To the design office,

We supply model-boat clubs, school workshops and hobby shops from our catalogue. We would like to add a radio-controlled offshore racing catamaran at 1:12 scale, with two cockpits, a crew figure in each, and a display stand. We expect to sell 1,500 a year.

It must fit our shelf: no more than 900 mm long with its drive and 270 mm wide, leaving out the loose aerial wire. Boat, battery and stand together may weigh up to 2.3 kg. On the stand, everything under the hull must clear the table by at least 15 mm.

The boat runs at 8.4 V and 170 W, and must hold that for 0.12 hours on a charge. We want at least 20 km/h. It must also answer the helm from a standstill, because beginners end up nose-in to the bank.

Customers already own our battery and radio, so it has to take both:
- battery: NiMH, 8.4 V, 3 Ah, 160 x 47 x 25 mm, 420 g
- receiver: two-channel, 40 MHz, 47 x 28 x 17 mm, with three-pin plugs at 2.54 mm pitch and pulses of 1 to 2 ms at 50 Hz

It is used on freshwater ponds, in spray and wash, and it will be turned over. Water should stay out. If it does get in, the boat must still float, and the user must be able to drain it. The battery is changed at the waterside with one hand tool. The boat must switch on and off with everything closed up, and the motor must stop if the radio signal is lost.

Clubs and schools keep their boats for years, so a worn-out motor must be replaceable without cutting or unsticking the bodywork.

Processes and suppliers are your choice.

Regards,
Product manager, model boats

**Design reasoning**

Positions are x forward from the transom and z up from the keels, in mm.

## What the pond does to the boat

I aim for 25 km/h (6.9 m/s), to leave room above the 20 asked.

- **Thrust:** 0.11 N m at 10,000 rpm is 115 W. A perfect propeller would turn that into 17 N at 6.9 m/s, so I design for 15 N.
- **Side load on the fin:** ½ × 1000 × 6.94² × 0.00081 m² × 0.9 = 18 N.
- **Landing off a wake:** I take ten times each item's weight, so 41 N from the battery.
- **Current:** 170 W / 8.4 V = 20 A. Over 0.12 h that uses 2.4 of the 3 Ah.

## One leg that pushes and steers

| Choice | Taken | Rejected, and why |
|---|---|---|
| Steering | Steerable surface drive, 25° each way | Fixed shaft and rudder: a rudder outside the propeller's stream has no force at standstill. Turned thrust gives 15 × sin 25° = 6 N |
| Drives | One, on the centre line | One per hull: two shaft seals, joints and linkages to share 170 W |
| Gearing | 14:21 teeth | Direct: at 15,000 rpm the same propeller takes 1.5³ = 3.4 times the power, so it shrinks from 42 to about 33 mm |
| Steering rods | Two, one each side | One: at servo stall it pushes with 1.65 / 0.020 = 83 N, which is also its buckling load. With two, one always pulls |
| Shells | Thermoformed sheet | Injection moulding: very large tools for 1,500 a year. Laminating: slow handwork on each boat |

The motor sits inside and drives a shaft that rises 8° forward. The gears lift it 14 mm above that shaft. In line with it, the 36 mm can would cut into the floor of the bulge under the tunnel roof.

## From motor to water

A 600-size brushed motor gives 0.075 N m at 15,000 rpm, and the gears make that 0.11 N m at 10,000. The 4 mm stainless shaft runs in bronze bushes in a greased brass tube, with a lip seal inboard. Its surface speed is 2.1 m/s.

A universal joint centred on the steering axis leads to the propeller shaft. Its cross can slide 0.4 mm each way, which keeps rudder load off the input shaft. At full helm and full trim it bends 27°, so propeller speed ripples by about 12% each way. I keep a single, short joint, but its maker must still confirm 10,000 rpm at that angle, or the helm's travel must shrink.

The propeller's 55 mm pitch advances 9.2 m/s, which allows 24% slip at 25 km/h. Thrust goes through a PTFE washer in the water: 15 N on 37 mm² at 3.2 m/s. That is 1.3 MPa·m/s, over ten times what handbooks allow dry, plain PTFE. Water helps, but the washer, a wearing part, must change to a filled grade, with its life worked out before release.

## Lining up a shaft in a soft hull

A formed hull cannot set a shaft's line. The 8 mm tube therefore rocks in a bed with a 0.5 mm gap. The motor plate pitches on two screws, which rise and fall 2.5 mm in slots, and its brackets shift 1.75 mm in plan. A gauge on the transom sets the shaft's end. Once the drive turns freely, epoxy fills the bed. The price is that the tube becomes permanent.

## Holding the helm and the trim

The fin load acts 36 mm behind the steering pin: 18 × 0.036 = 0.65 N m. The servo's rated 0.45 N m, geared 1.65 times through a 12 mm arm and 20 mm tiller, gives 0.74 amidships. The margin is 14%, or 11% at full trim, and it grows toward full helm. That counts only the fin: a half-submerged propeller also pushes sideways, 59 mm behind the pin, and 1.5 N there uses the margin up. If the push measures more, the servo must be stronger.

The leg trims 3° each way about the joint's centre, guided by an arc rib and groove of 49 mm radius. Two M4 screws clamp it.

## Water out, heat out

A closed hull traps the roughly 55 W lost in motor and gears. A scoop in the starboard keel feeds a coil of four turns on the can, and the water leaves through the tunnel roof. At speed the scoop sees ½ρv² = 0.24 bar. At standstill nothing flows, so long stalls must be avoided. A beginner with the bow in the bank can't be relied on for that, and the 30 A fuse lets 30 × 8.4 = 252 W through to a jammed motor, all of it heat. In the 70 g armature alone that is about 252 / (0.070 × 400) = 9 °C a second, too fast for a sensor that only feels the can. A bimetal thermal cut-out is therefore bonded to the motor's end and carries the motor's current: a jam's 30 A or more warms it at least (30 / 20)² = 2.25 times as much as running does. It closes again as it cools, so the instructions say to switch off before touching the propeller. Spare motors come with one fitted. The running 20 A is also all that it is rated to hold, and on a hot motor it holds less, so it must be changed for one that holds 20 A hot and still trips in a jam. No boat goes to a customer until the cut-out has stopped a stalled motor in time, and has stayed closed through 0.12 h at 170 W.

The hatch squeezes 3.2 mm foam to 2 mm against solid stops. A tongue holds its front and four screws hold the rest. Rubber bellows seal the steering rods. Two foam blocks give 1.1 litres of buoyancy.

## Pieces at 1,500 a year

| Pieces | Material | Process, and what it asks |
|---|---|---|
| Hull, deck, hatch, fairings | ABS | Thermoformed, 1 to 1.1 mm; walls lean off the tool; openings routed |
| Transom bracket, steering head, leg, propeller, gear cover | PA6-GF30 | Injection moulded with draft; steering-pin and propeller bores finished afterwards |
| Tube bed, figures, helmets | ABS | Injection moulded |
| Trays, doubler, stand plates | Plywood | Laser-cut flat outlines; varnished or painted |
| Motor plate, mount brackets | Aluminium 5052-H32 | Laser-cut and bent from one 2 mm gauge; plate bored after bending |
| Shafts, steering pin | Stainless 303 | Turned; flats milled on the shafts |
| Shaft tube, drive dog | Brass C360 | Turned |
| Gear wheel, pinion | Brass C360, stainless 303 | Turned and hobbed |
| Hatch frame, hatch beam | ABS | Routed from plate |
| Gaskets | EPDM, foam | Die-cut |

Motor, thermal cut-out, servo, speed controller, universal joint, bushes, seal, bellows, switch and fasteners are bought.

## Leads and hoses

Power runs in 2.5 mm² silicone wire through a polarised plug, a 30 A fuse and the switch to the controller. That loom is soldered on the bench and goes in through the hatch. Signal leads go to the receiver on the starboard side. Silicone hoses of 3.5 mm bore are tied at all four water joints.

## Building and reopening it

1. Glue doubler, tube bed and battery tray into the hull.
2. Slide in the bench-built power unit and align it.
3. Add servo tray, pickup, hoses and receiver.
4. Glue on the deck. Its skirt stands 0.4 mm off the hull's rim and flares 5°, so it guides itself on.
5. Bolt on the bracket, hang the drive, couple the joint, then pour the epoxy.
6. Fit servo, rods and electrics, then fairings and figures.

The battery enters at a tilt and slides 80 mm forward under the deck. For a motor change, the gear cover's screws face the motor, and the battery tray is slotted so that the can draws forward.

## Against the brief

| Target | Verdict |
|---|---|
| 1:12, two cockpits with crew | Met: the 23 mm helmet is 276 mm at full size |
| Length 900, width 270 mm | Met: 790 and 242 |
| 2.3 kg | Met on estimates of 1.83 to 2.0 kg; to be weighed |
| 15 mm under the drive | Met: 20 mm at the fin's tip with the leg level, 17 mm at full trim |
| 8.4 V, 170 W for 0.12 h | Met in charge only, at 81% of the nominal; open until the thermal cut-out is changed. The voltage under load is to be tested, and so is whether the thermal cut-out stays closed |
| 20 km/h | To be tested, with the balance point, which is only estimated |
| Helm from standstill | To be tested: 6 N sideways at full thrust |
| Customer's battery and receiver | Met in size, voltage and signal; the battery's plug is still to be confirmed, and a way in through the hatch worked out for a customer's own receiver |
| Water stays out | To be tested |
| Floats when flooded | To be tested: solids and foam displace an estimated 2.2 litres, a thin margin over the boat's weight |
| Draining | Met: 8 mm bung in the starboard cockpit floor, boat turned over; a little water stays in the hatch's well until the hatch is opened |
| Battery change with one tool | Met: a 2 mm hexagon key |
| Switching when closed | Met: sealed button in the port cockpit floor |
| Stop on lost signal | Not shown yet: the controller's failsafe acts when pulses stop, but a 40 MHz receiver may put out noise instead. To be tried with the customer's receiver, and checked on each boat; if the motor runs on, the controller must be one that rejects noise |
| Motor change | To be tested: through the hatch, with the coil twisted off |
| 1,500 a year | Processes chosen for it; not costed |

design.py (build123d, millimetres) builds the pieces and their assembly, and ends with product, the parts list, where each made piece names the folder of its shop programs. Its other words: bodies: what moves as one, the first standing still; joins: how the copies of a body hold; joints: a tree, each at 0 in the pose drawn; after: joints that move first; holds_by: the pair that keeps a setting, or hand, or load; flexible: thin and springy; stops: copies that meet at the end of a range; loops: pins that close a linkage; couples: gears, screws, belts and cables; cables: drawn only; order: each copy with the way it comes from, and how far; show: about six seconds of the product at work; bends: pressed aside as the other moves; yearly: how many are made in a year; spec: the ratings, loads, sizes and flows of such a product; drives: what moves each axis. Part 1 of 3:

FILE: design.py
"""Radio-controlled offshore racing catamaran, 1:12, on its stand."""
import functools
import math

from build123d import *


# Boat coordinates: x forward from the transom, y to port, z up from the keels.
KEEL_HEIGHT = 48                      # keels above the floor, on the stand

# ---- Shells. Their lines are moulded lines: the inside of the skin.
SKIN = 1.1                            # wall of the formed shells
GLUE = 0.1                            # bond line
SEAM_Z, RIM_Z = 54, 58.4              # lower edge of the deck's skirt, top of the hull's rim
TRANSOM_X, NOTCH_X, NOTCH_Y = 2, 12, 26
DECK_NOTCH = 0.25                     # the deck's notch lies this much further forward than the hull's
HALF_BEAM, TRANSOM_HALF_BEAM, TAPER_X = 118, 115.5, 130
BOW_START, BOW_END, BOW_Y, BOW_R = 380, 696, 60, 1.5
WING_END, TUNNEL_Y = 580, 55.9        # leading edge of the wing deck, inner side of the bows
CORNER_R, TRANSOM_R = 4.2, 1.5        # in the notch and between the bows; inside the transom's edges
SET_IN = 0.4                          # the walls stand this far inside the rim
HULL_RAKE, DECK_RAKE = 0.1, 0.28      # slopes of the lower and the upper transom
SEAM_DRAFT = 1.5                      # degrees, on the rim and the notch
SEAM_GAP, SKIRT_DRAFT = 0.4, 5        # the skirt stands off the rim and flares, so that it leads the hull in; cement fills the gap
SEAM_FLOAT = 1.75                     # how far the deck may sit off its place on the hull, at the transom's bolts
STEPS_X = (153, 298)
STEP_PROFILE = [(-23, 0), (-2.5, 3.4), (-0.7, 3), (1.5, 0)]   # (along, lift of the bottom)
ROOF_Z, ROOF_KEEL_Z, ROOF_Y = 33.2, 24.2, 44
LEDGE_Z, LEDGE_END = 13.2, 445          # the ledges in the tunnel, level as far as the stand
# (y, z amidships, y, z at the bow point, fullness of the rise), from the tunnel's ledge out to the chine
BOTTOM_LINES = [(58.5, LEDGE_Z, 59, 54.2, 2.1), (66, LEDGE_Z, 59.3, 53.8, 2.1), (67, SKIN, 59.6, 53.4, 2.75), (93, SKIN, 60.1, 53.4, 2.7),
                (94, 5.8, 60.3, 53.6, 2.55), (102.5, 9.3, 60.5, 53.8, 2.35), (103.5, 14.3, 60.7, 54, 2.2), (113, 18.8, 60.9, 54.2, 2)]
# Nacelle for the shaft and the gears: (x, z of its floor)
NACELLE = [(57, 11.5), (150, 14.5), (270, 25.5)]
NACELLE_HALF_WIDTH, NACELLE_FLARE = 8.5, 0.45
DECK_Z = 84                           # top of the deck
SHEER_Y, DECK_EDGE = 110.5, 2
RIB_Y, RIB_HEIGHT, RIB_TOP, RIB_FOOT, RIB_FADE = 30, 2.5, 1.5, 4, (470, 570)
CREST_Y, CREST_HEIGHT, CREST_RAMP = 68, 3.5, (392, 410)

SHAFT_ANGLE = 8                       # the input shaft rises forward

# ---- Hatch
HATCH_X, HATCH_WAIST, HATCH_HALF_WIDTH = (34, 318), 39.5, 53
HATCH_FLARE = (190, 245)              # it widens between these, along the coamings
HATCH_GAP, LAND, END_LAND = 0.4, 8, 12.5
RECESS_R = (2, 1.3)                   # under and on the land, at its wall
LINER, HATCH_FOAM, HATCH_FOAM_FREE = 0.8, 2, 3.2
LAND_Z = DECK_Z - SKIN - LINER - HATCH_FOAM
OPENING_X = (HATCH_X[0] + END_LAND, HATCH_X[1] - END_LAND)
STOP_X, BEAM_X, HATCH_SCREW_Y = 42.5, 120, 22
HATCH_SCREWS = [(x, way * HATCH_SCREW_Y) for x in (STOP_X, BEAM_X) for way in (1, -1)]

# ---- Fairings, about their own centre line; heights above the deck
FAIRING_Y, FAIRING_SKIN = 76, 1
FAIRING_HALF_WIDTH, FAIRING_NOSE = 33, 252
PLINTH_HEIGHT, BULKHEAD_X, BULKHEAD_RAKE = 3, 156, 0.12
SPINE = [(20.5, 5.5, 34), (142.5, 8, 44)]          # (x, half width, height)
COCKPIT_X, COCKPIT_HALF_WIDTH = (159.5, 221), (26, 20)
SCUPPERS_X, SCUPPER_Z, SCUPPER_D = (18, 27), 0.7, 4       # let spray out of the inboard flank, at deck level

# ---- Fittings and crew
PIPE_Z, PIPE_D, PIPE_WALL, PIPE_X = 97, 10, 1, (-23, 19)
COLLAR_D, COLLAR_NECK, COLLAR_THICK, COLLAR_REACH = 15.5, 13, 3.5, 5.5
AERIAL_X, AERIAL_D, AERIAL_BORE, AERIAL_HEADING, AERIAL_FOOT = 41, 3, 2, 126, 80
AERIAL_SOCKET_HOLE = 5
AERIAL_CURVE = [(0, 121), (16, 149), (97, 174), (214, 163)]   # (out, up): the ends of three tangent arcs
FIGURE_X, FIGURE_WALL, NECK_Z, NECK_R, HAND_X = 169.5, 1.4, 17, 8.1, 47
HELMET_R, HELMET_CHIN = 11.5, 10.5
CONTROL_THICK = 2                     # steering wheel and throttles

# ---- Stern drive
PIVOT_X, PROP_Z = -9, 9               # the steering axis, and the joint's centre on it
STEER, TRIM = 25, 3                   # degrees each way
PIN_D, PIN_BORE = 3, 3.05               # ground h8 bar
BRACKET_HALF_WIDTH, BRACKET_X, LUG_R = 13, 7, 4.5      # the bolts' heads bear at BRACKET_X
WEB_X, WEB_HALF, WEB_BLEND = -3.5, (1.2, 1.4), 3
LUGS_Z, LUG_ROOTS = [(34, 38), (69.2, 73.2)], (12.5, 5.3)      # half widths: the upper lug passes between two bolts
KNUCKLES_Z = [(38, 42.5), (64.7, 69.1)]
BOLT_Y, BOLTS_Z = 8.5, (41, 67.5)
GASKET, GASKET_SQUEEZED, PAD_SPAN = 1, 0.85, (-6, 5.5)
DOUBLER, DOUBLER_WIDTH, DOUBLER_Z = 4, 46, (35, 73)     # one board across the seam, which carries all four nuts
TILLER_R, TILLER_Z, TILLER_END = 20, (73.4, 76.1), 3.3
TILLER_X = PIVOT_X - 1.9              # its holes are swept aft, so that both rods keep their length against the shorter servo arm
HEAD_X, HEAD_HALF, HEAD_BEVEL, HEAD_AFT_BEVEL, KNUCKLE_R, DRAFT = -17, 6, 3, 5, 4.3, 0.6
HEAD_OUTLINE = [(HEAD_X, 34), (HEAD_X, TILLER_Z[1]), (-22, TILLER_Z[1]), (-43.5, 67.6), (-50.5, 34)]
FORK_X, FORK_TOP, FORK_R = -21, 3.2, 0.8      # the floor of the fork, and its width at the top; it widens aft and downward by the draft
TANG_PLAY, REGISTER_PLAY = 0.05, 0.02      # a side, until the screws are drawn
# Trim register: a tapered rib in the starboard cheek and a groove in the tang, both arcs about the joint's centre
REGISTER_R, REGISTER_ARC = 49, (101, 139)                        # degrees up from forward
REGISTER_CREST, REGISTER_Y, REGISTER_FLANK = 2, -0.8, 20         # the crest's width, where its edges lie, and the flanks' slope
CLAMP_SCREWS, CLAMP_HOLE, NUT_SINK = [(-35, 61), (-35, 42.5)], 4.4, 1.5
ARM_TIP, ARM_HALF, ARM_RIBS, ARM_RIB = -90, 1.7, (-88.8, -84, -81), (1.6, 0.8)     # ribs: their x; their width and height
TANG_OUTLINE = [(-23, 32), (-25.5, 73), (-29.5, 73), (-43, 67.6), (ARM_TIP, 53.5), (ARM_TIP, 41.5), (-50, 34.5), (-47, 32)]
HEAD_DIMPLE, FIN_DIMPLE = ((-37.5, 51.5), 1.5, 5), ((-49, -6), 2, 0.6)     # on the starboard face: place, diameter, the floor's distance from the middle
BLADE = [(32.5, -17.5, -47.5, 4.4), (PROP_Z, -29.5, -55.5, 4.4), (-28, -45.5, -63.5, 2.4)]   # (z, leading edge, trailing edge, thickness)
FIN_TIP_R = 4                         # the fin's leading corner
SHAFT_D, FLAT = 4, 0.5                # 4 mm h8 shafts, with flats for the set screws
BUSH_D, BUSH_LENGTH, FLANGE_D, FLANGE = 7, 6, 8, 1
WASHER, END_PLAY, LEAD_IN = 0.8, 0.2, 0.3
YOKE_D, YOKE_LENGTH, YOKE_FLOOR, YOKE_SCREW = 9, 17, 7, 12
YOKE_GAP, CROSS_FLOAT = 5.2, 0.4      # the cross slides along its pins, so that the joint takes no side load
# Along the propeller shaft, aft from the joint's centre
POD_D, POD_BORE, POD = 10, BUSH_D + GLUE, (YOKE_LENGTH + END_PLAY + FLANGE, 47)
DOG_AT, DOG_D, DOG_LENGTH, DOG_TOOTH = POD[1] + FLANGE + WASHER, 9, 5, (3, 2)
PROP_AT, PROP_D, PROP_PITCH, HUB_D, HUB_LENGTH = DOG_AT + DOG_LENGTH, 42, 55, 9, 11
PROP_BLADE = [(3, 9, 2.4), (6, 10.5, 2.2), (9, 11.5, 1.8), (12, 12, 1.4), (15, 11.5, 1.2), (18, 9.5, 1.05), (20, 6.4, 1), (PROP_D / 2, 3, 1)]   # (radius, chord, thickness)
PROP_RAKE, PROP_EDGE, HUB_DRAFT = 0.5, 0.5, 0.12
SPINNER_AT, SPINNER_D, SPINNER_LENGTH, SPINNER_HOLE, SPINNER_THREAD = PROP_AT + HUB_LENGTH, 8, 10, 7.6, 5.5
SPINNER_FLATS = 7                     # across, for a spanner
PROP_SHAFT = (YOKE_FLOOR + END_PLAY, SPINNER_AT + SPINNER_THREAD)
PROP_THREAD = 7.5

# ---- Power unit, along the input shaft, forward from the joint's centre
TUBE_D, TUBE_BORE, TUBE = 8, 6, (YOKE_LENGTH + END_PLAY + FLANGE, 132)
SEAL = 2                              # lip seal 4 x 8 x 2
BED_LENGTH, BED_WALL, BED_FIN, BED_GAP = 26, 1.7, 3, 0.5    # the tube rocks in its bed until it is aligned, and epoxy then fills the gap
SHAFT_HOLE_D, PIP, PIP_PLAY = 10, (2.5, 3), 0.1             # three pips (width, length) centre bed and tube in the hull's hole
BED_BOND, BED_FILLER = 0.2, 2.5       # its bond line on the nacelle's aft face, and the hole for the epoxy
BED_FILLET, BED_RELIEF = 0.5, 2       # its fins lie in thickened epoxy on the skin's free side, and stop short of the corner
OILER_AT, OILER_D, OILER_WALL, OILER_SPAN = 121, 4, 0.5, (2.6, 23)      # up from the shaft, to above the waterline
COVER_WALL, COVER_FLOOR, COVER_BOSS = 1.6, 2, (12, 124)
COVER_FLANGE, FLANGE_UP = (16, 61), 16
DOWEL_UP, DOWEL_Y, DOWEL_D, COVER_SCREW_Y, INSERT_BOSS = 17, 19.5, 3, 26, (8, 6)      # the dowels and the motor's boss fix the gears' centres
DOWEL_PLAY, COVER_FLOAT = 0.1, 0.5    # the port dowel and screw lie in slots, which take this much error of the moulding's length each way
COVER_AT = TUBE[1] + FLANGE + SEAL
WHEEL_AT = COVER_AT + COVER_FLOOR + WASHER + END_PLAY
MODULE, PINION_TEETH, WHEEL_TEETH, SHIFT, BACKLASH = 0.8, 14, 21, 0.2, 0.1
CENTRES = MODULE * (PINION_TEETH + WHEEL_TEETH) / 2
WHEEL_FACE, WHEEL_HUB, GEAR_LENGTH, GEAR_SCREW = 5, 12, 11, 8.5
WHEEL_PIN_D, WHEEL_PIN_LENGTH, WHEEL_PIN_AT = 1.5, 10, 8      # spring pin ISO 8752
PINION_FACE, PINION_HUB, PINION_AT = 6, 9.4, WHEEL_AT - 0.5
INPUT_SHAFT = (YOKE_FLOOR + END_PLAY, WHEEL_AT + GEAR_LENGTH + 1)
PLATE_AT, PLATE, PLATE_BEND_R = 151, 2, 2
PLATE_HALF_WIDTH, PLATE_SHOULDER, PLATE_TAIL_R = 31, (12, 20), 12
# The plate hangs by two ears between two brackets. It pitches on their screws, which rise and fall in slots; the brackets shift in plan.
EAR_Y, EAR_UP, EAR_WIDTH, EAR_HOLE, CLINCH_D = 37, 31.5, 10, 12, 4.2      # its screws stand above the hull's rim, in reach of a straight driver
MOUNT_WIDTH, MOUNT_RISE, FOOT_Y, FOOT_HOLE = 12, 2.5, 27, 6.5
FOOT_WASHER, MOUNT_WASHER = (3.2, 12, 1), (3.2, 9, 0.8)
# 600-size can motor: can 36 x 57, shaft 3.17, boss 13, two M3 holes 25 apart
MOTOR_AT, MOTOR_D, MOTOR_LENGTH, MOTOR_SHAFT, MOTOR_BOSS, MOTOR_HOLES = PLATE_AT + PLATE, 36, 57, 3.17, 13, 25
TERMINAL_Y, ARMATURE = 12, (23, 8, 34)     # the armature: diameter, start, length
CUTOUT, CUTOUT_UP, CUTOUT_TAB = (7, 16, 4), 9, (6.2, 6, 6.5)     # thermal cut-out on the motor's end: its case, its height above the motor's axis, and where its lead is soldered

# ---- Water cooling of the motor
WATER_D, WATER_WALL = 4, 0.5
COIL_R = (MOTOR_D + WATER_D) / 2 - 0.03       # wound tight: it springs onto the can
COIL_AT, COIL_TURNS, COIL_PITCH, COIL_TAIL = 21, 4, 4.3, 22
PICKUP_AT, OUTLET_AT, PORT_LEAN, PORT_LENGTH = (55, -80, 0), (113, 50, ROOF_Z - SKIN), 30, 24
PICKUP_RISE, PICKUP_BEND = 34, 10                 # the pickup is cut square, so half its mouth stands out of the keel and faces forward
PICKUP_Y, PICKUP_RUN = -57.5, (35, 152)           # it lies on the trays here, and ends under the hatch
PORT_PAD = (18, 7, 3)                 # the pad that backs the skin at each
HOSE_BORE, HOSE_D, HOSE_GRIP, HOSE_BEND, TIE = 3.5, 5.5, 8, 16, (2.5, 1)
HOSE_GAP = 8

# ---- Equipment
TRAY, TRAY_HALF_WIDTH = 3, 60
TRAY_Z = ROOF_Z + TRAY
SERVO_TRAY_X, BATTERY_TRAY_X, MOTOR_SLOTS = (42, 104), (142, BOW_START), [(218, 22), (246, 13)]   # (end, half width): room to draw the motor out
T_NUT_D, T_NUT_BARREL, PILOT_BARREL = 4.2, 2.8, 6
# Low-profile standard servo: case 40.5 x 20 x 26, lugs 16.5 and arm 33 above its base, four holes on 48 x 10
SERVO_X, SERVO_SIZE, SERVO_LUGS, SERVO_HOLES, SERVO_OFFSET, SPACER, GROMMET = 64, (40.5, 20, 26), (16.5, 2.5), (48, 10), 10, 22, 4.5
SERVO_ARM = 12                        # its whole swing of 44 degrees each way gives full helm
ROD_D, ROD_Z, ROD_LENGTH, ROD_TAIL = 1.5, 77.2, 88, 8
ROD_SWAY, ROD_HOLE_Y = 4.3, 15.7      # the rods' travel across the transom from helm to helm, and its middle
ROD_HOLE = ROD_D + ROD_SWAY + 2 * SEAM_FLOAT          # it clears the rod wherever the seam sets the deck
BELLOWS_R = ROD_HOLE / 2 + 1
SWIVEL_D, SWIVEL_Z, ARM_UNDERSIDE = 2.5, 76, 73.5
BATTERY_X, BATTERY_SIZE, STRAPS_X, STRAP, STRAP_SLOT = 213, (160, 47, 25), (234, 294), (16, 1.2), 4
BATTERY_STOP, CHOCK, CHOCK_PLAY = (5.5, 40, 4), 6, 0.5
CHOCK_OUTLINE = [(0, 0), (9.5, 0), (9.5, 5), (-7.5, 5), (-7.5, -8.5), (0, -8.5)]      # about the pack's aft corner
RECEIVER_AT, CONTROLLER_AT, FUSE_AT = (76, -41), (188, 44), (268, 38)
CONNECTOR_X, CONNECTOR, SOCKET_LENGTH, PLUG_LENGTH = sum(STRAPS_X) / 2, (16, 8.5), 20, 16      # it lies loose on the pack, between the straps
SWITCH_AT, SWITCH_SIZE, SWITCH_BUSH, SWITCH_TABS = (195, FAIRING_Y), (28, 16, 20), (12, 6.5), (8, 4, 15)    # in the port cockpit's floor; tabs: length, y, depth
BUNG_AT, BUNG_D = (SWITCH_AT[0], -FAIRING_Y), 8       # in the starboard cockpit's floor: turned over, the hull runs dry there
FOAM_OUTLINE, FOAM_Y = [(240, 24), (440, 24), (540, 40), (540, 75.5), (390, DECK_Z - SKIN + 0.5), (240, DECK_Z - SKIN + 0.5)], (62, 96)
TONGUE_LENGTH, HATCH_STOP, NUT_BLOCK, INSERT_D = 76, (8, 54), (8, 10, 10), 4
HATCH_SEAL = (1, 4.2)                 # the seal lies between these insets
SEAL_FRONT = OPENING_X[1] + 0.5       # its front run lies along the opening, so the hatch's edge is past it before the tongue draws down
TONGUE_REACH, TONGUE_RAMP = 8, (5, 1.5)      # under the land; the ramp's length and its fall, which is more than the foam's squeeze
FRAME, FRAME_INSET, FRAME_X = 8, 10.5, (80, 294)
FRAME_Z = LAND_Z + HATCH_FOAM - FRAME
BEAM_THICK, BEAM_DEPTH, BEAM_CORNER = 10, 8, 1.6
BEAM_POST = (HATCH_WAIST - LAND - 0.5, HATCH_WAIST - 1)
BEAM_PIN_D, BEAM_PIN_LENGTH, BEAM_PIN_Y = 2, 6, sum(BEAM_POST) / 2
BEAM_PIN_Z = LAND_Z - GLUE            # the pins stand this high, in holes of the land; one jig drills those and the aft screws' holes

# ---- Stand
STAND_X, STAND_PLATE, STAND_HALF_WIDTH = (150, 433), 6, 63
STAND_FOOT, STAND_ARCH = 17, 10
STAND_ROD_D, STAND_ROD_Y, STAND_ROD_Z = 10, 48, 20


def clamp(v):
    return min(max(v, 0), 1)


def both_sides(half):
    """A symmetric outline from its port half, which starts on the centre line."""
    return half + [(-y, z) for y, z in reversed(half) if y]


def eased(points, setbacks):
    """A closed wire through points, with each corner rounded over its setback."""
    points, ends = [Vector(p) for p in points], []
    for i, (p, back) in enumerate(zip(points, setbacks)):
        before, after = points[i - 1] - p, points[(i + 1) % len(points)] - p
        ends.append([p + leg.normalized() * min(back, 0.45 * leg.length) for leg in (before, after)])
    edges = []
    for i, (p, (a, b)) in enumerate(zip(points, ends)):
        edges += [Edge.make_bezier(a, p, b), Edge.make_line(b, ends[(i + 1) % len(points)][0])]
    return Wire(edges)


def frame(lines, x, grow, at=None, radius=1.8):
    """The section of a shell at station x, grown from its moulded lines by the skin, with its corners rounded."""
    here, aft, ahead = ([Vector(0, *p) for p in both_sides(lines(x + step))] for step in (0, -0.1, 0.1))
    hand = math.copysign(1, sum(a.cross(b).X for a, b in zip(here, here[1:] + here[:1])))
    points, setbacks = [], []
    for i, p in enumerate(here):
        u, v = (p - here[i - 1]).normalized(), (here[(i + 1) % len(here)] - p).normalized()
        mitre = Vector(0, u.Z + v.Z, -u.Y - v.Y) * hand / (1 + u.dot(v))
        slope = min(abs((ahead[i] - aft[i]).dot(mitre.normalized())) / 0.2, 0.5)
        turn = hand * math.atan2(u.cross(v).X, u.dot(v))
        points.append(Vector(x if at is None else at, 0, 0) + p + mitre * grow * math.hypot(1, slope))
        setbacks.append(0.3 + (radius + (grow if turn > 0 else SKIN - grow)) * abs(math.tan(turn / 2)))
    return eased(points, setbacks)


def planked(*runs):
    """One solid from runs of frames; a run of two frames is straight, a longer one is faired."""
    faces = [Face(runs[0][0]), Face(runs[-1][-1])]
    for run in runs:
        faces += [f for f in Solid.make_loft(run, ruled=len(run) == 2).faces() if abs(f.normal_at().X) < 0.9999]
    return Solid(Shell(faces)).fix()


def stations(first, last, count):
    return [first + (last - first) * i / (count - 1) for i in range(count)]


BOW_ARC = ((BOW_END - BOW_START) ** 2 + (HALF_BEAM - BOW_Y - BOW_R) ** 2) / (2 * (HALF_BEAM - BOW_Y - BOW_R))


def side(x):
    """Half breadth inside the hull's rim."""
    if x <= BOW_START:
        return HALF_BEAM - (HALF_BEAM - TRANSOM_HALF_BEAM) * max(TAPER_X - x, 0) / (TAPER_X - TRANSOM_X)
    return HALF_BEAM - BOW_ARC + math.sqrt(BOW_ARC ** 2 - (x - BOW_START) ** 2)


def bow_run(x):
    """How far x lies along the bow and along the wing's nose, and the share of the beam that is lost there."""
    along = max(x - BOW_START, 0)
    lost = (HALF_BEAM - side(x)) / (HALF_BEAM - BOW_Y - BOW_R) if along else 0
    return along / (BOW_END - BOW_START), along / (WING_END - 2 - BOW_START), lost


def rim(grow, z0, z1, draft, bevel=0):
    """The plan of the seam, grown outward at the rim's height, between z0 and z1. A positive draft opens upward; bevel breaks its top edge."""
    turn = math.asin((BOW_END - BOW_START) / BOW_ARC)
    with BuildPart() as band:
        for z, less in sorted({(z0, 0), (z1 - bevel, 0), (z1, bevel)}):
            out = grow - less + (z - RIM_Z) * math.tan(math.radians(draft))
            arc = [(BOW_START + (BOW_ARC + out) * math.sin(a), HALF_BEAM - BOW_ARC + (BOW_ARC + out) * math.cos(a)) for a in (0, turn / 2, turn)]
            notch, transom, wing, inner = NOTCH_X - out, TRANSOM_X - out, WING_END + out, (BOW_END, BOW_Y - BOW_R - out)
            with BuildSketch(Plane.XY.offset(z)) as plan:
                with BuildLine():
                    Polyline((notch, 0), (notch, NOTCH_Y - out), (transom, NOTCH_Y - out), (transom, TRANSOM_HALF_BEAM + out), (TAPER_X, HALF_BEAM + out), arc[0])
                    ThreePointArc(*arc)
                    ThreePointArc(arc[2], (BOW_END + SKIN + out, BOW_Y), inner)
                    Polyline(inner, (wing, TUNNEL_Y - out), (wing, 0), (notch, 0))
                make_face()
                mirror(about=Plane.XZ)
                fillet([v for v in plan.vertices() if abs(v.Y) > 1 and min(abs(v.X - wing), abs(v.X - notch)) < 0.01], CORNER_R - out)
                fillet([v for v in plan.vertices() if abs(v.X - transom) < 0.01], max(1 + out, 1.7))
        loft(ruled=True)
    return band.part


def astern(grow, rake, z0, z1):
    """What lies behind a raked transom, and in its notch."""
    seam = RIM_Z if rake > 0 else SEAM_Z + 2
    x = lambda z: TRANSOM_X + SET_IN - grow + rake * (z - seam)
    with BuildPart() as room:
        with BuildSketch(Plane.XZ):
            Polygon((-30, z0), (x(z0), z0), (x(z1), z1), (-30, z1), align=None)
        extrude(amount=HALF_BEAM + 10, both=True)
        for z in (z0, z1):
            out = SET_IN - grow + math.copysign(math.tan(math.radians(SEAM_DRAFT)), rake) * (z - seam)
            with BuildSketch(Plane.XY.offset(z)):
                with Locations((NOTCH_X + DECK_NOTCH * (rake > 0) + out - 15, 0)):
                    RectangleRounded(30, 2 * (NOTCH_Y + out), CORNER_R + out)
        loft(ruled=True)
    return room.part


def slab(z0, z1):
    return Solid.make_box(800, 300, z1 - z0, Plane((-50, -150, z0)))


def hull_lines(x, lift=0):
    t, wing, lost = bow_run(x)
    top, taper = SEAM_Z + 2, (HALF_BEAM - side(x)) * (x < TAPER_X)
    ledge = max(x - LEDGE_END, 0) / (BOW_END - LEDGE_END)
    roof = ROOF_Z + (top - ROOF_Z) * wing ** 1.6
    bottom = [(y + (bow_y - y) * lost - taper * (y > 100), z + (bow_z - z) * (ledge if z == LEDGE_Z else t) ** power + lift * (z != LEDGE_Z))
              for y, z, bow_y, bow_z, power in BOTTOM_LINES]
    wall = side(x) - SET_IN
    bottom[-1] = (bottom[-1][0] + (wall - bottom[-1][0]) * lift / (top - BOTTOM_LINES[-1][1]), bottom[-1][1])
    return [(0, ROOF_KEEL_Z + (top - ROOF_KEEL_Z) * wing ** 1.6), (ROOF_Y, roof), (TUNNEL_Y - SET_IN + 2 * lost, roof), *bottom, (wall, top), (wall, 110)]


def nacelle(grow):
    """The bulge under the tunnel roof; its aft face stands square to the shaft."""
    frames = []
    for i, (x, z) in enumerate(NACELLE):
        top, half = 45, NACELLE_HALF_WIDTH + grow * 0.65
        wide, lean = half + NACELLE_FLARE * (top - z + grow), math.tan(math.radians(SHAFT_ANGLE)) * (i == 0)
        corners = [(half, z - grow), (wide, top), (-wide, top), (-half, z - grow)]
        frames.append(eased([(x - grow * (i == 0) - lean * (h - z), y, h) for y, h in corners], [2 + 0.65 * grow] * 4))
    return Solid.make_loft(frames, ruled=True)


@functools.cache
def hull_body(grow):
    """The hull as a solid: grow 0 is its inside, SKIN its outside."""
    slopes = [0, *(math.atan2(b[1] - a[1], b[0] - a[0]) for a, b in zip(STEP_PROFILE, STEP_PROFILE[1:])), 0]
    frames = [frame(hull_lines, -8, grow)]
    for x in STEPS_X:
        for (along, lift), before, after in zip(STEP_PROFILE, slopes, slopes[1:]):
            shift, rise = (f((before + after) / 2) / math.cos((before - after) / 2) for f in (math.sin, math.cos))
            lifted = functools.partial(hull_lines, lift=lift and lift + grow * (1 - rise))
            frames.append(frame(lifted, x + along, grow, x + along + grow * shift))
    bow = [frame(hull_lines, x, grow, x + grow * (x == BOW_END)) for x in stations(BOW_START, BOW_END, 13)]
    frames.append(bow[0])
    with BuildPart() as body:
        add(planked(*zip(frames, frames[1:]), bow))
        add(astern(grow, -HULL_RAKE, -5, 120), mode=Mode.SUBTRACT)
        if not grow:                                         # outside, the transom's edges stay sharp and shed the water
            fillet([e for e in body.edges() if e.bounding_box().max.X < NOTCH_X + 5 and e.bounding_box().min.Z < SEAM_Z], TRANSOM_R)
        add(nacelle(grow))
        fillet([e for e in body.edges(Select.NEW) if e.center().X < NACELLE[0][0] + 3], 2.1 - grow)
        shoulder = (SKIN - grow) / 2
        add(slab(SEAM_Z + shoulder + 0.4, 130), mode=Mode.SUBTRACT)
        add(rim(grow, SEAM_Z + shoulder, RIM_Z - GLUE + SKIN - grow, SEAM_DRAFT))
    return body.part


def deck_lines(x):
    t, wing, lost = bow_run(x)
    top, foot, wall = DECK_Z - SKIN, RIM_Z - 1, side(x) - SET_IN
    centre = top - (top - foot + 1) * min(wing, 1) ** 2.6
    fade = 1 - clamp((x - RIB_FADE[0]) / (RIB_FADE[1] - RIB_FADE[0]))
    rib = centre + RIB_HEIGHT * fade * fade * (3 - 2 * fade)
    crest_y, wide = CREST_Y + (BOW_Y - CREST_Y) * lost, 1 - 0.9 * lost
    crest, sheer = top - (top - RIM_Z - 0.6) * t ** 2.3, top - (top - RIM_Z - 0.3) * t ** 2.15
    ridge = crest + CREST_HEIGHT * clamp((x - CREST_RAMP[0]) / (CREST_RAMP[1] - CREST_RAMP[0])) * (1 - 0.95 * t * t)
    inner = TUNNEL_Y + SET_IN + (BOW_Y - BOW_R - TUNNEL_Y) * clamp((x - WING_END + 2) / (BOW_END - WING_END + 2))
    return [(0, rib), (RIB_TOP, rib), (RIB_FOOT, centre), (RIB_Y - RIB_FOOT, centre), (RIB_Y - RIB_TOP, rib), (RIB_Y + RIB_TOP, rib), (RIB_Y + RIB_FOOT, centre),
            (inner, centre), (crest_y - 6 * wide, crest), (crest_y - 2 * wide, ridge), (crest_y + 2 * wide, ridge), (crest_y + 6 * wide, crest),
            (SHEER_Y + (BOW_Y + 0.85 - SHEER_Y) * lost, sheer), (wall, foot), (wall, 40)]


@functools.cache
def deck_crown(grow):
    """The deck's faired surface with its ribs and crests, before the hatch is let in."""
    at = lambda x: frame(deck_lines, x, grow, x + grow * (x == BOW_END))
    straight = [at(x) for x in (-8, TAPER_X, BOW_START, *CREST_RAMP)]
    wing, bows = [at(x) for x in stations(CREST_RAMP[1], WING_END - 2, 9)], [at(x) for x in stations(WING_END - 2, BOW_END, 7)]
    return planked(*zip(straight, straight[1:]), wing, bows)


def hatch_outline(inset, ends=None):
    """The plan of the hatch recess, set in from its wall; ends are the x of other ends."""
    aft, front = ends or (HATCH_X[0] + inset, HATCH_X[1] - inset)
    half = [(aft, HATCH_WAIST - inset), (HATCH_FLARE[0] + inset / 8, HATCH_WAIST - inset), (HATCH_FLARE[1] + inset / 8, HATCH_HALF_WIDTH - inset), (front, HATCH_HALF_WIDTH - inset)]
    with BuildSketch() as plan:
        Polygon(*[(x, -y) for x, y in half], *reversed(half), align=None)
        fillet(plan.vertices(), max(4 - inset, 3.5))
    return plan.sketch.face()


def prism(face, z0, z1):
    return Solid.extrude(face.moved(Pos(0, 0, z0)), (0, 0, z1 - z0))


@functools.cache
def deck_body(grow, trim=0):
    """The deck as a solid: grow 0 is its inside, SKIN its outside; trim is what is cut off below the skirt."""
    with BuildPart() as body:
        add(deck_crown(grow))
        add(astern(grow, DECK_RAKE, 30, 100), mode=Mode.SUBTRACT)
        if grow:                                             # outside, the sheet rounds over the tool's edges
            fillet([e for e in body.edges() if e.bounding_box().max.X < NOTCH_X + 5 and e.bounding_box().max.Z > RIM_Z], DECK_EDGE)
        add(slab(0, RIM_Z + grow - 0.4), mode=Mode.SUBTRACT)
        add(rim(SKIN + SEAM_GAP + grow, SEAM_Z - SKIN + grow - trim, RIM_Z + grow, -SKIRT_DRAFT, grow / 2))
        recess = prism(hatch_outline(grow - SKIN), LAND_Z - SKIN + grow, 100)
        add(recess.fillet(RECESS_R[bool(grow)], recess.edges().group_by(Axis.Z)[0]), mode=Mode.SUBTRACT)
        if grow:
            fillet(body.edges(Select.NEW), DECK_EDGE)
    return body.part


def arch(x, half, high, full, lean=0):
    """An arch over the deck, across x; full 0.55 is an ellipse. It leans by lean, and runs on below the deck."""
    at = lambda y, z: Vector(x + lean * z, y, z)
    foot = half + 0.3
    return Wire([Edge.make_line(at(foot, -3), at(half, 0)), Edge.make_bezier(at(half, 0), at(half - 0.1 * full * high, full * high), at(full * half, high), at(0, high)),
                 Edge.make_bezier(at(0, high), at(-full * half, high), at(0.1 * full * high - half, full * high), at(-half, 0)),
                 Edge.make_line(at(-half, 0), at(-foot, -3)), Edge.make_line(at(-foot, -3), at(foot, -3))])


def coaming(grow, aft, half, nose, z_aft, z_nose, edge=0):
    """One tier of the cockpit surround: straight sides and a rounded nose, with a top that slopes."""
    def outline(out, z):
        w, n = half + grow + out, nose + grow + out
        return Wire([Edge.make_line((aft, w, z(aft)), (BULKHEAD_X + 4, w, z(BULKHEAD_X + 4))),
                     Edge.make_bezier(*[(x, y, z(x)) for x, y in ((BULKHEAD_X + 4, w), (n - 38, w), (n, 0.62 * w), (n, 0))]),
                     Edge.make_bezier(*[(x, -y, z(x)) for x, y in ((n, 0), (n, 0.62 * w), (n - 38, w), (BULKHEAD_X + 4, w))]),
                     Edge.make_line((BULKHEAD_X + 4, -w, z(BULKHEAD_X + 4)), (aft, -w, z(aft))), Edge.make_line((aft, -w, z(aft)), (aft, w, z(aft)))])
    top = lambda x: z_aft + (z_nose - z_aft) * (x - aft) / (nose - aft) + grow
    tier = Solid.make_loft([outline(0.3, lambda x: -2), outline(-0.14 * z_aft, top)], ruled=True)
    return tier.fillet(edge, tier.faces().sort_by(Axis.Z)[-1].edges()) if edge else tier


def spine(grow):
    """The ridge along the top of a fairing."""
    ends = []
    for (x, half, high), lean in zip(SPINE, (0.5, -0.5)):
        x, half, high = x - math.copysign(grow * 0.6, lean), half + grow * 0.75, high + grow
        ends.append(eased([(x - lean * drop, way * (half + 0.3 * drop), high - drop) for way, drop in ((1, 12), (1, 0), (-1, 0), (-1, 12))], [0.3, 2.5 + grow, 2.5 + grow, 0.3]))
    return Solid.make_loft(ends, ruled=True)


@functools.cache
def fairing_body(grow, skirt=0):
    """A fairing as a solid on z = 0: grow 0 is its inside, FAIRING_SKIN its outside; skirt is what is trimmed off below."""
    back = TRANSOM_X + SET_IN - SKIN + DECK_RAKE * (DECK_Z - RIM_Z) + (FAIRING_SKIN - grow) * math.hypot(1, DECK_RAKE)
    hump = lambda *rows: Solid.make_loft([arch(x, half + grow, high + grow, full, lean) for x, half, high, full, lean in rows], ruled=True)
    with BuildPart() as body:
        add(hump((0, 31.8, 30, 0.56, 0), (BULKHEAD_X + grow, 31.3, 25, 0.62, -BULKHEAD_RAKE)))                 # engine cover
        add(hump((0, 20, 26.5, 0.7, 0), (BULKHEAD_X + 1.2 + grow, 25.5, 37, 0.76, -BULKHEAD_RAKE)))             # headrest
        add(spine(grow))
        add(coaming(grow, 0, FAIRING_HALF_WIDTH, FAIRING_NOSE, PLINTH_HEIGHT, PLINTH_HEIGHT))                   # plinth
        add(coaming(grow, BULKHEAD_X - 10, FAIRING_HALF_WIDTH - 2.2, FAIRING_NOSE - 4, 11, 7, grow))            # cockpit rim
        add(hump((207 - grow, 22.5, 18, 0.5, 0.5), (224, 20, 15.5, 0.5, 0), (240 + grow, 10, 6, 0.5, 0)))        # instrument hood
        with BuildSketch(Plane.XZ):
            Polygon((-10, -5), (back - 5 * DECK_RAKE, -5), (back + 50 * DECK_RAKE, 50), (-10, 50), align=None)
        extrude(amount=50, both=True, mode=Mode.SUBTRACT)
        add(slab(-10, grow - FAIRING_SKIN - skirt), mode=Mode.SUBTRACT)
    return body.part


# ---------------------------------------------------------------- places
BOAT = Pos(0, 0, KEEL_HEIGHT)
JOINT = Vector(PIVOT_X, 0, PROP_Z)
SHAFT_WAY = Vector(1, 0, 0).rotate(Axis.Y, -SHAFT_ANGLE)
SHAFT_UP = Vector(0, 0, 1).rotate(Axis.Y, -SHAFT_ANGLE)
BELOW, ABOVE = (Align.CENTER, Align.CENTER, Align.MAX), (Align.CENTER, Align.CENTER, Align.MIN)
OUTWARD = Rot(0, 90, 0)               # turns a set screw to stand along x


def on_shaft(along, up=0, across=0):
    """A place on the input shaft: z runs forward along it, x up toward the motor."""
    return Plane(JOINT + SHAFT_WAY * along + SHAFT_UP * up + Vector(0, across, 0), SHAFT_UP, SHAFT_WAY).location


def on_prop(along):
    """A place on the propeller shaft: z runs aft along it, x to starboard."""
    return Plane(JOINT - Vector(along, 0, 0), (0, -1, 0), (-1, 0, 0)).location


def on_notch(z, y=0):
    """A place on the outside of the transom's notch: z points aft, y away from the seam."""
    way, seam = (1, RIM_Z) if z > RIM_Z else (-1, SEAM_Z + 2)
    slope = way * math.tan(math.radians(SEAM_DRAFT))
    return Plane((NOTCH_X + DECK_NOTCH * (way > 0) + SET_IN - SKIN + slope * (z - seam), y, z), (0, -way, 0), (-1, 0, slope))


def on_bolt(x, y, z):
    """A place on the line of a transom bolt: z points aft."""
    return Plane((x, y, z), (0, 1, 0), (-1, 0, 0)).location


def fairing_back(z):
    return TRANSOM_X + SET_IN - SKIN + DECK_RAKE * (z - GLUE - RIM_Z)


def side_view(y):
    """A sketch plane with x forward and y up, at y; its normal points to starboard."""
    return Plane.XZ.offset(-y)


EAR = on_shaft(PLATE_AT + EAR_HOLE, EAR_UP).position       # on the axis of the ears' screws
FOOT_SCREWS = [(EAR.X, way * FOOT_Y) for way in (1, -1)]
MOUNTS = [Pos(*at, TRAY_Z) * Rot(0, 0, turn) for at, turn in zip(FOOT_SCREWS, (0, 180))]       # y points outboard
EAR_FACES = [Plane(EAR + Vector(0, way * EAR_Y, 0), (1, 0, 0), (0, way, 0)).location for way in (1, -1)]      # z points outboard
SERVO_SCREWS = [(SERVO_X + SERVO_OFFSET + i * SERVO_HOLES[0] / 2, j * SERVO_HOLES[1] / 2) for i in (-1, 1) for j in (1, -1)]
BOLTS = [(y, z) for z in BOLTS_Z for y in (BOLT_Y, -BOLT_Y)]
DOUBLER_X = on_notch(DOUBLER_Z[1]).origin.X + SKIN + GLUE       # it is bedded in thickened epoxy, which fills the shells' draft
ROD_SLANT = math.degrees(math.atan2(SERVO_ARM - TILLER_R, SERVO_X - TILLER_X))
# The swivels on the tiller and on the servo arm, port then starboard; x runs along the rod
SWIVELS = [Pos(x, way * y, SWIVEL_Z) * Rot(0, 0, way * ROD_SLANT) for way in (1, -1) for x, y in ((TILLER_X, TILLER_R), (SERVO_X, SERVO_ARM))]
COVER_SCREWS = [(DOWEL_UP, way * COVER_SCREW_Y) for way in (1, -1)]
DOWELS = [(DOWEL_UP, way * DOWEL_Y) for way in (1, -1)]
SHAFT_HOLE = (NACELLE[0][0] - PIVOT_X) * SHAFT_WAY.X + (NACELLE[0][1] - PROP_Z) * SHAFT_WAY.Z   # along the shaft, where it enters the hull
BED = on_shaft(SHAFT_HOLE + BED_BOND)
MOTOR = on_shaft(MOTOR_AT, CENTRES)
# The pickup leans aft from the starboard keel and the outlet forward from the tunnel's roof; z points inboard.
PORT_PADS = [Pos(at) * Pos(0, 0, SKIN) * Rot(0, 0, turn) for at, turn in ((PICKUP_AT, 0), (OUTLET_AT, 180))]
PORT_IN_PAD = Pos(0, 0, -SKIN) * Rot(0, PORT_LEAN - 90, 0)
WATER_PORTS = [pad * PORT_IN_PAD for pad in PORT_PADS]


def drill(place, d, reach=4):
    """A hole through a wall, at a place whose z is its axis."""
    return Solid.make_cylinder(d / 2, 2 * reach, (Plane(place) if isinstance(place, Location) else place).offset(-reach))


SHELL_BOLTS = [on_bolt(on_notch(z).origin.X, y, z) for y, z in BOLTS]
# The hull's two holes take the barrels of the doubler's lower nuts; the deck's two only let the bolts pass, wherever the seam sets it.
HULL_HOLES = [(on_shaft(SHAFT_HOLE - SKIN / 2), SHAFT_HOLE_D, 2), *((p, T_NUT_D + 2 * GLUE, 2) for p in SHELL_BOLTS[:2]), *((p * Rot(180, 0, 0), WATER_D + GLUE, 7) for p in WATER_PORTS)]
DECK_HOLES = [*((p, 3 + 2 * SEAM_FLOAT) for p in SHELL_BOLTS[2:]), *((Plane((NOTCH_X + 0.4, y, ROD_Z), z_dir=(-1, 0, 0)).location, ROD_HOLE) for y in (ROD_HOLE_Y, -ROD_HOLE_Y)),
              *((Pos(x, y, LAND_Z), 3 + 2 * GLUE) for x, y in HATCH_SCREWS[:2]), *((Pos(BEAM_X, way * BEAM_PIN_Y, LAND_Z), BEAM_PIN_D + GLUE) for way in (1, -1)),
              (Pos(AERIAL_X, -FAIRING_Y, DECK_Z), AERIAL_SOCKET_HOLE),
              (Pos(*SWITCH_AT, DECK_Z), SWITCH_BUSH[0] + 0.2), (Pos(*BUNG_AT, DECK_Z), BUNG_D)]
PIPE_HOLE = (Plane((fairing_back(PIPE_Z), 0, PIPE_Z - DECK_Z - GLUE), z_dir=(-1, 0, 0)).location, COLLAR_NECK)
AERIAL_HOLE = (Pos(AERIAL_X, 0, SPINE[0][2] + 2), AERIAL_D + GLUE)
PORT_FAIRING_HOLES, STARBOARD_FAIRING_HOLES = (
    [PIPE_HOLE, *more, *((Plane((x, inboard * (FAIRING_HALF_WIDTH + FAIRING_SKIN), SCUPPER_Z), z_dir=(0, inboard, 0)).location, SCUPPER_D) for x in SCUPPERS_X)]
    for inboard, more in ((-1, []), (1, [AERIAL_HOLE])))


# ---------------------------------------------------------------- shells
def make_hull():
    with BuildPart() as hull:
        add(hull_body(SKIN))
        add(hull_body(0), mode=Mode.SUBTRACT)
        add([drill(*hole) for hole in HULL_HOLES], mode=Mode.SUBTRACT)
    return hull.part


def make_deck():
    with BuildPart() as deck:
        add(deck_body(SKIN))
        add(deck_body(0), mode=Mode.SUBTRACT)
        add([prism(hatch_outline(LAND, OPENING_X), LAND_Z - 3, LAND_Z + 1), *(drill(place, d, 2.5) for place, d in DECK_HOLES)], mode=Mode.SUBTRACT)
    return deck.part


def cockpit_outline():
    (aft, front), (wide, narrow) = COCKPIT_X, COCKPIT_HALF_WIDTH
    with BuildSketch() as plan:
        with BuildLine():
            Polyline((front, narrow), (aft + 30, wide), (aft, wide), (aft, -wide), (aft + 30, -wide), (front, -narrow), close=True)
        make_face()
        fillet(plan.vertices(), 4.5)
    return plan.sketch.face()


def fairing(holes):
    with BuildPart() as shell:
        add(fairing_body(FAIRING_SKIN))
        add(fairing_body(0), mode=Mode.SUBTRACT)
        add(prism(cockpit_outline(), PLINTH_HEIGHT + 2, 30), mode=Mode.SUBTRACT)
        add([drill(place, d, 5) for place, d in holes], mode=Mode.SUBTRACT)
    return shell.part


def make_port_fairing():
    return fairing(PORT_FAIRING_HOLES)


def make_starboard_fairing():
    return fairing(STARBOARD_FAIRING_HOLES)


def hatch_body(grow, beyond=1):
    """The deck's section, carried along the hatch and beyond its ends."""
    return Solid.extrude(Face(frame(deck_lines, TAPER_X + 1, grow, HATCH_X[0] - beyond)), (HATCH_X[1] - HATCH_X[0] + 2 * beyond, 0, 0))


def make_hatch():
    with BuildPart() as hatch:
        add(hatch_body(SKIN))
        add(hatch_body(0), mode=Mode.SUBTRACT)
        add(prism(hatch_outline(HATCH_GAP), LAND_Z, 100), mode=Mode.INTERSECT)
        with Locations(*[(x, y, DECK_Z) for x, y in HATCH_SCREWS]):
            Hole(1.7)
    return hatch.part


def make_hatch_liner():  # closes the ribs from below
    with BuildPart() as liner:
        with BuildSketch():
            add(hatch_outline(HATCH_GAP))
            with Locations(*HATCH_SCREWS):
                Circle(1.7, mode=Mode.SUBTRACT)
        extrude(amount=LINER)
    return liner.part


def make_hatch_gasket():  # closed-cell EPDM of 15 kPa, outside the screws; it has its free thickness here, and land and liner squeeze it
    with BuildPart() as gasket:
        with BuildSketch():
            for inset, mode in zip(HATCH_SEAL, (Mode.ADD, Mode.SUBTRACT)):
                add(hatch_outline(inset, (HATCH_X[0] + inset, SEAL_FRONT + HATCH_SEAL[1] - inset)), mode=mode)
        extrude(amount=HATCH_FOAM_FREE)
    return gasket.part


def make_hatch_frame():  # holds the hatch flat against its gasket
    bar_edge = BEAM_X - BEAM_THICK / 2
    with BuildPart() as ladder:
        with BuildSketch():
            add(hatch_outline(FRAME_INSET, FRAME_X))
            add(hatch_outline(FRAME_INSET + FRAME, (bar_edge + BEAM_THICK, FRAME_X[1] - FRAME)), mode=Mode.SUBTRACT)
            with Locations(((FRAME_X[0] + FRAME + bar_edge) / 2, 0)):
                RectangleRounded(bar_edge - FRAME_X[0] - FRAME, 2 * (HATCH_WAIST - FRAME_INSET - FRAME), 3.5, mode=Mode.SUBTRACT)
            with Locations(*HATCH_SCREWS[2:]):
                Circle(1.7, mode=Mode.SUBTRACT)
        extrude(amount=FRAME)
    return ladder.part


def make_hatch_stop():  # the aft screws draw it onto the land, which sets the gasket's squeeze
    with BuildPart() as stop:
        with BuildSketch():
            RectangleRounded(*HATCH_STOP, 2)
            with Locations(*[(0, y) for x, y in HATCH_SCREWS[:2]]):
                Circle(1.7, mode=Mode.SUBTRACT)
        extrude(amount=HATCH_FOAM)
    return stop.part


def beam_face():
    """The beam across the opening: the hatch's frame is drawn onto its middle, and its ends bear under the land."""
    (inner, outer), post = BEAM_POST, LAND_Z - SKIN - FRAME_Z
    half = [(inner, -BEAM_DEPTH), (outer, -2), (outer, post), (inner, post), (inner, 0)]
    with BuildSketch() as face:
        Polygon(*half, *[(-x, y) for x, y in reversed(half)], align=None)
        fillet([v for v in face.vertices() if abs(v.Y) < 0.01], BEAM_CORNER)
    return face.sketch.face()


BEAM_HOLES = [(Pos(y, 0, BEAM_THICK / 2) * Rot(-90, 0, 0), INSERT_D, BEAM_DEPTH) for x, y in HATCH_SCREWS[2:]]
BEAM_PIN_HOLES = [(Pos(way * BEAM_PIN_Y, LAND_Z - SKIN - FRAME_Z, BEAM_THICK / 2) * Rot(-90, 0, 0), BEAM_PIN_D, BEAM_PIN_LENGTH - SKIN + GLUE) for way in (1, -1)]


def make_hatch_beam():
    return reamed(Solid.extrude(beam_face(), (0, 0, BEAM_THICK)), BEAM_HOLES + BEAM_PIN_HOLES)


# The tongue's section, from the front edge of the opening and the liner's underside; it hooks under the land.
HOOK_Z = -HATCH_FOAM - SKIN
TONGUE_SECTION = [(-10.5, 0), (-10.5, -1.5), (-4, -1.5), (-4, HOOK_Z - 2.5), (TONGUE_REACH, HOOK_Z - 2.5), (TONGUE_REACH, HOOK_Z - TONGUE_RAMP[1]),
                  (TONGUE_REACH - TONGUE_RAMP[0], HOOK_Z), (-1.5, HOOK_Z), (-1.5, 0)]


def make_hatch_tongue():
    with BuildPart() as tongue:
        with BuildSketch(Plane.XZ):
            Polygon(*TONGUE_SECTION, align=None)
        extrude(amount=TONGUE_LENGTH / 2, both=True)
    return tongue.part


def make_nut_block():  # outboard of the rods' sway
    with BuildPart() as block:
        Box(*NUT_BLOCK)
        Hole(INSERT_D / 2)
    return block.part


def make_flotation_block():
    with BuildPart() as block:
        with BuildSketch(Plane.XZ):
            Polygon(*FOAM_OUTLINE, align=None)
        extrude(amount=(FOAM_Y[1] - FOAM_Y[0]) / 2, both=True, taper=0.6)
    return block.part


def make_transom_doubler():  # its shoulders clear the bellows
    (low, high), half, shoulder = DOUBLER_Z, DOUBLER_WIDTH / 2, ROD_Z - BELLOWS_R - SEAM_FLOAT
    with BuildPart() as doubler:
        with BuildSketch():
            Polygon(*both_sides([(0, low), (half, low), (half, shoulder), (ROD_HOLE_Y - 2.5, shoulder), (BOLT_Y, high), (0, high)]), align=None)
            with Locations(*BOLTS):
                Circle(T_NUT_D / 2, mode=Mode.SUBTRACT)
        extrude(amount=DOUBLER)
    return doubler.part


def make_bracket_gasket():
    with BuildPart() as gasket:
        with BuildSketch():
            with Locations((0, sum(PAD_SPAN) / 2)):
                RectangleRounded(2 * BRACKET_HALF_WIDTH + 0.6, PAD_SPAN[1] - PAD_SPAN[0], 1)
            with GridLocations(2 * BOLT_Y, 0, 2, 1):
                Circle(T_NUT_D / 2 + GLUE, mode=Mode.SUBTRACT)
        extrude(amount=GASKET)
    return gasket.part

def make_servo_tray():
    with BuildPart() as tray:
        with BuildSketch():
            with Locations((sum(SERVO_TRAY_X) / 2, 0)):
                RectangleRounded(SERVO_TRAY_X[1] - SERVO_TRAY_X[0], 2 * TRAY_HALF_WIDTH, 4)
            with Locations((SERVO_X + SERVO_OFFSET, 0)):
                RectangleRounded(SERVO_SIZE[0] - 6, SERVO_SIZE[1], 3, mode=Mode.SUBTRACT)
            with Locations(*SERVO_SCREWS):
                Circle(T_NUT_D / 2, mode=Mode.SUBTRACT)
        extrude(amount=TRAY)
    return tray.part


def make_battery_tray():
    with BuildPart() as tray:
        with BuildSketch():
            with Locations((sum(BATTERY_TRAY_X) / 2, 0)):
                RectangleRounded(BATTERY_TRAY_X[1] - BATTERY_TRAY_X[0], 2 * TRAY_HALF_WIDTH, 4)
            with Locations((BATTERY_TRAY_X[0], 0)):
                for end, half in MOTOR_SLOTS:
                    RectangleRounded(2 * (end - BATTERY_TRAY_X[0]), 2 * half, 5, mode=Mode.SUBTRACT)
            with Locations(*[(x, way * (BATTERY_SIZE[1] + STRAP_SLOT) / 2) for x in STRAPS_X for way in (1, -1)]):
                SlotOverall(STRAP[0] + STRAP_SLOT + 1, STRAP_SLOT, mode=Mode.SUBTRACT)
            with Locations(*FOOT_SCREWS):
                Circle(T_NUT_D / 2, mode=Mode.SUBTRACT)
        extrude(amount=TRAY)
    return tray.part


def make_battery_stop():
    with BuildPart() as stop:
        with BuildSketch():
            RectangleRounded(*BATTERY_STOP[:2], 1)
        extrude(amount=BATTERY_STOP[2])
    return stop.part


def make_battery_chock():  # keeps the pack off the motor's terminals
    with BuildPart() as chock:
        with BuildSketch():
            Polygon(*CHOCK_OUTLINE, align=None)
        extrude(amount=CHOCK)
    return chock.part


# ---------------------------------------------------------------- stern drive
def bracket_moulding():
    (bottom, _), (_, top) = LUGS_Z
    heights = (bottom, SEAM_Z + 2, RIM_Z + SKIN, top)
    root, tip = BRACKET_X + 1, PIVOT_X - LUG_R
    draft = (root - tip) * math.tan(math.radians(DRAFT))
    relief = NOTCH_X - 2 * SKIN - SEAM_GAP - (RIM_Z - SEAM_Z) * math.tan(math.radians(SKIRT_DRAFT)) - 0.3
    with BuildPart() as bracket:
        for z0, z1 in LUGS_Z:
            with BuildSketch(side_view(0)):
                Polygon((root, z0), (root, z1), (tip, z1 - draft), (tip, z0 + draft), align=None)
            extrude(amount=BRACKET_HALF_WIDTH, both=True)
        plans = []
        for (z0, z1), half in zip(LUGS_Z, LUG_ROOTS):
            with BuildSketch(Plane.XY.offset(z0 - 1)):
                with BuildLine():
                    Polyline((PIVOT_X - 1.5, LUG_R - 0.25), (root, half), (root, -half), (PIVOT_X - 1.5, 0.25 - LUG_R))
                    ThreePointArc((PIVOT_X - 1.5, 0.25 - LUG_R), (tip, 0), (PIVOT_X - 1.5, LUG_R - 0.25))
                make_face()
            plans.append(extrude(amount=z1 - z0 + 2, dir=(0, 0, 1), mode=Mode.PRIVATE))
        add(plans[0] + plans[1], mode=Mode.INTERSECT)
        with BuildSketch(Plane.XY.offset(bottom + 2)):       # web, blended into the base
            with BuildLine():
                flank = Polyline((root, 0), (WEB_X, 0), (WEB_X, WEB_HALF[0]), (root - WEB_BLEND, WEB_HALF[1]))
                blend = TangentArc(flank @ 1, (root, WEB_HALF[1] + WEB_BLEND), tangent=flank % 1)
                Line(blend @ 1, flank @ 0)
            make_face()
            mirror(about=Plane.XZ)
        extrude(amount=top - bottom - 4, dir=(0, 0, 1))
        with BuildSketch(side_view(0)):                      # base, relieved over the deck's skirt
            Polygon(*[(on_notch(z).origin.X - GASKET_SQUEEZED, z) for z in heights], (BRACKET_X, top), (BRACKET_X, bottom), align=None)
            with Locations((relief, SEAM_Z - SEAM_FLOAT)):
                Rectangle(5, RIM_Z + SKIN - SEAM_Z + 2 * SEAM_FLOAT, align=Align.MIN, mode=Mode.SUBTRACT)
        extrude(amount=BRACKET_HALF_WIDTH, both=True)
        with Locations(*[on_bolt(BRACKET_X, *at) for at in BOLTS]):
            Cylinder(1.7, NOTCH_X - BRACKET_X, align=BELOW, mode=Mode.SUBTRACT)
    return bracket.part


def reamed(blank, holes):
    """A blank with the holes that are drilled afterwards: (place, diameter, depth)."""
    with BuildPart() as part:
        add(blank)
        for place, d, depth in holes:
            with Locations(place):
                Cylinder(d / 2, depth, align=BELOW, mode=Mode.SUBTRACT)
    return part.part


PIVOT_BORE = (Pos(PIVOT_X, 0, LUGS_Z[1][1]), PIN_BORE, LUGS_Z[1][1] - LUGS_Z[0][0] + 1)


def make_transom_bracket():
    return reamed(bracket_moulding(), [PIVOT_BORE])


def fork_half(x, z):
    return FORK_TOP / 2 + (FORK_X - x + TILLER_Z[1] - z) * math.tan(math.radians(DRAFT))


def register(top, arc):
    """A tapered ring about the joint's centre, from inside the starboard cheek to its top, which is a list of (out, y) points."""
    foot = -HEAD_HALF / 2
    spread = top[0][0] + (top[0][1] - foot) * math.tan(math.radians(REGISTER_FLANK))
    with BuildPart() as ring:
        with BuildSketch(Plane(JOINT).rotated((0, -arc[0], 0))):
            Polygon(*[(REGISTER_R + out, y) for out, y in [(spread, foot), *top, (-spread, foot)]], align=None)
        revolve(axis=Axis(JOINT, (0, -1, 0)), revolution_arc=arc[1] - arc[0])
    return ring.part


def register_rib():
    return register([(REGISTER_CREST / 2, REGISTER_Y), (0, REGISTER_Y + 0.2), (-REGISTER_CREST / 2, REGISTER_Y)], REGISTER_ARC)


def register_groove():
    """It is open at the tang's front edge, runs on past the rib by the trim, and clears its crest."""
    deeper = 0.4
    half = REGISTER_CREST / 2 + REGISTER_PLAY - deeper * math.tan(math.radians(REGISTER_FLANK))
    return register([(half, REGISTER_Y + deeper), (-half, REGISTER_Y + deeper)], (REGISTER_ARC[0], REGISTER_ARC[1] + TRIM + 0.5))


def fork_slot():
    """The slot between the head's cheeks, open above, below and aft, with the rib standing in it."""
    with BuildPart() as slot:
        for z in (0, 100):
            floor = FORK_X - (z - LUGS_Z[0][0]) * math.tan(math.radians(DRAFT))
            with BuildSketch(Plane.XY.offset(z)) as plan:
                Polygon(*[(x, way * fork_half(x, z)) for x, way in ((ARM_TIP, -1), (floor, -1), (floor, 1), (ARM_TIP, 1))], align=None)
                fillet(plan.vertices().group_by(Axis.X)[-1], FORK_R)
        loft(ruled=True)
        add(register_rib(), mode=Mode.SUBTRACT)
    return slot.part


def dimple(at, d, floor):
    return Solid.make_cylinder(d / 2, HEAD_HALF, Plane(side_view(-floor).location * Pos(*at)))


def head_moulding():
    """The steering head in one piece: closed knuckles and a tiller in front, and two cheeks that the screws draw onto the leg's tang."""
    face, root = side_view(0), HEAD_HALF - 0.3
    with BuildPart() as cheeks:
        with BuildSketch(face):
            Polygon(*HEAD_OUTLINE, align=None)
        extrude(amount=HEAD_HALF, both=True, taper=DRAFT)
        for way in (0, -1):                                   # a wide bevel down the aft edge, and a narrow one along the bottom
            flank = cheeks.faces().filter_by(Plane.XZ).sort_by(Axis.Y)[way]
            chamfer(flank.edges().sort_by(Axis.X)[0], HEAD_AFT_BEVEL, HEAD_BEVEL, reference=flank)
        chamfer([f.edges().sort_by(Axis.Z)[0] for f in cheeks.faces().filter_by(Plane.XZ)], HEAD_BEVEL - 0.2)
    with BuildPart() as head:
        with BuildSketch(face):
            for z0, z1 in (*KNUCKLES_Z, TILLER_Z):
                with Locations((HEAD_X - 2, z0)):
                    Rectangle(PIVOT_X - HEAD_X + 2 + LUG_R + 1, z1 - z0, align=Align.MIN)
        extrude(amount=TILLER_R + TILLER_END + 1, both=True, taper=DRAFT)
        with BuildSketch():
            with BuildLine():
                Polyline((PIVOT_X, KNUCKLE_R), (HEAD_X - 1, root), (HEAD_X - 1, -root), (PIVOT_X, -KNUCKLE_R))
                ThreePointArc((PIVOT_X, -KNUCKLE_R), (PIVOT_X + KNUCKLE_R, 0), (PIVOT_X, KNUCKLE_R))
            make_face()
        knuckles = extrude(amount=TILLER_Z[0] - 1, dir=(0, 0, 1), mode=Mode.PRIVATE)
        with BuildSketch(Plane.XY.offset(TILLER_Z[0] - 1)):
            with BuildLine():
                Polyline((TILLER_X - TILLER_END, TILLER_R), (HEAD_X - 1, root), (HEAD_X - 1, 0), (PIVOT_X + KNUCKLE_R, 0), (TILLER_X + TILLER_END, TILLER_R))
                ThreePointArc((TILLER_X + TILLER_END, TILLER_R), (TILLER_X, TILLER_R + TILLER_END - 0.3), (TILLER_X - TILLER_END, TILLER_R))
            make_face()
            mirror(about=Plane.XZ)
        add(knuckles + extrude(amount=5, dir=(0, 0, 1), mode=Mode.PRIVATE), mode=Mode.INTERSECT)
        add(cheeks.part)
        add([fork_slot(), dimple(*HEAD_DIMPLE)], mode=Mode.SUBTRACT)
        with Locations(*[face * Pos(x, z) for x, z in CLAMP_SCREWS]):
            Cylinder(CLAMP_HOLE / 2, 4 * HEAD_HALF, mode=Mode.SUBTRACT)
        with BuildSketch(side_view(HEAD_HALF)):              # pockets that hold the M4 nuts
            with Locations(*CLAMP_SCREWS):
                RegularPolygon(3.6, 6, major_radius=False)
        extrude(amount=NUT_SINK, mode=Mode.SUBTRACT)
    return head.part


HEAD_BORE = (Pos(PIVOT_X, 0, TILLER_Z[1]), PIN_BORE, TILLER_Z[1] - KNUCKLES_Z[0][0] + 2)       # reamed in line through tiller and knuckles
TILLER_HOLES = [(Pos(TILLER_X, way * TILLER_R, TILLER_Z[1]), SWIVEL_D + 0.1, 4) for way in (1, -1)]


def make_steering_head():
    return reamed(head_moulding(), [HEAD_BORE, *TILLER_HOLES])


def lens(place, chord, thick, edge):
    """A foil section with blunt edges; place(u, v) gives the point u along the chord and v across it."""
    a, e = chord / 2, edge / 2
    return Wire([Edge.make_bezier(place(-a, e), place(0, thick - e), place(a, e)), Edge.make_line(place(a, e), place(a, -e)),
                 Edge.make_bezier(place(a, -e), place(0, e - thick), place(-a, -e)), Edge.make_line(place(-a, -e), place(-a, e))])
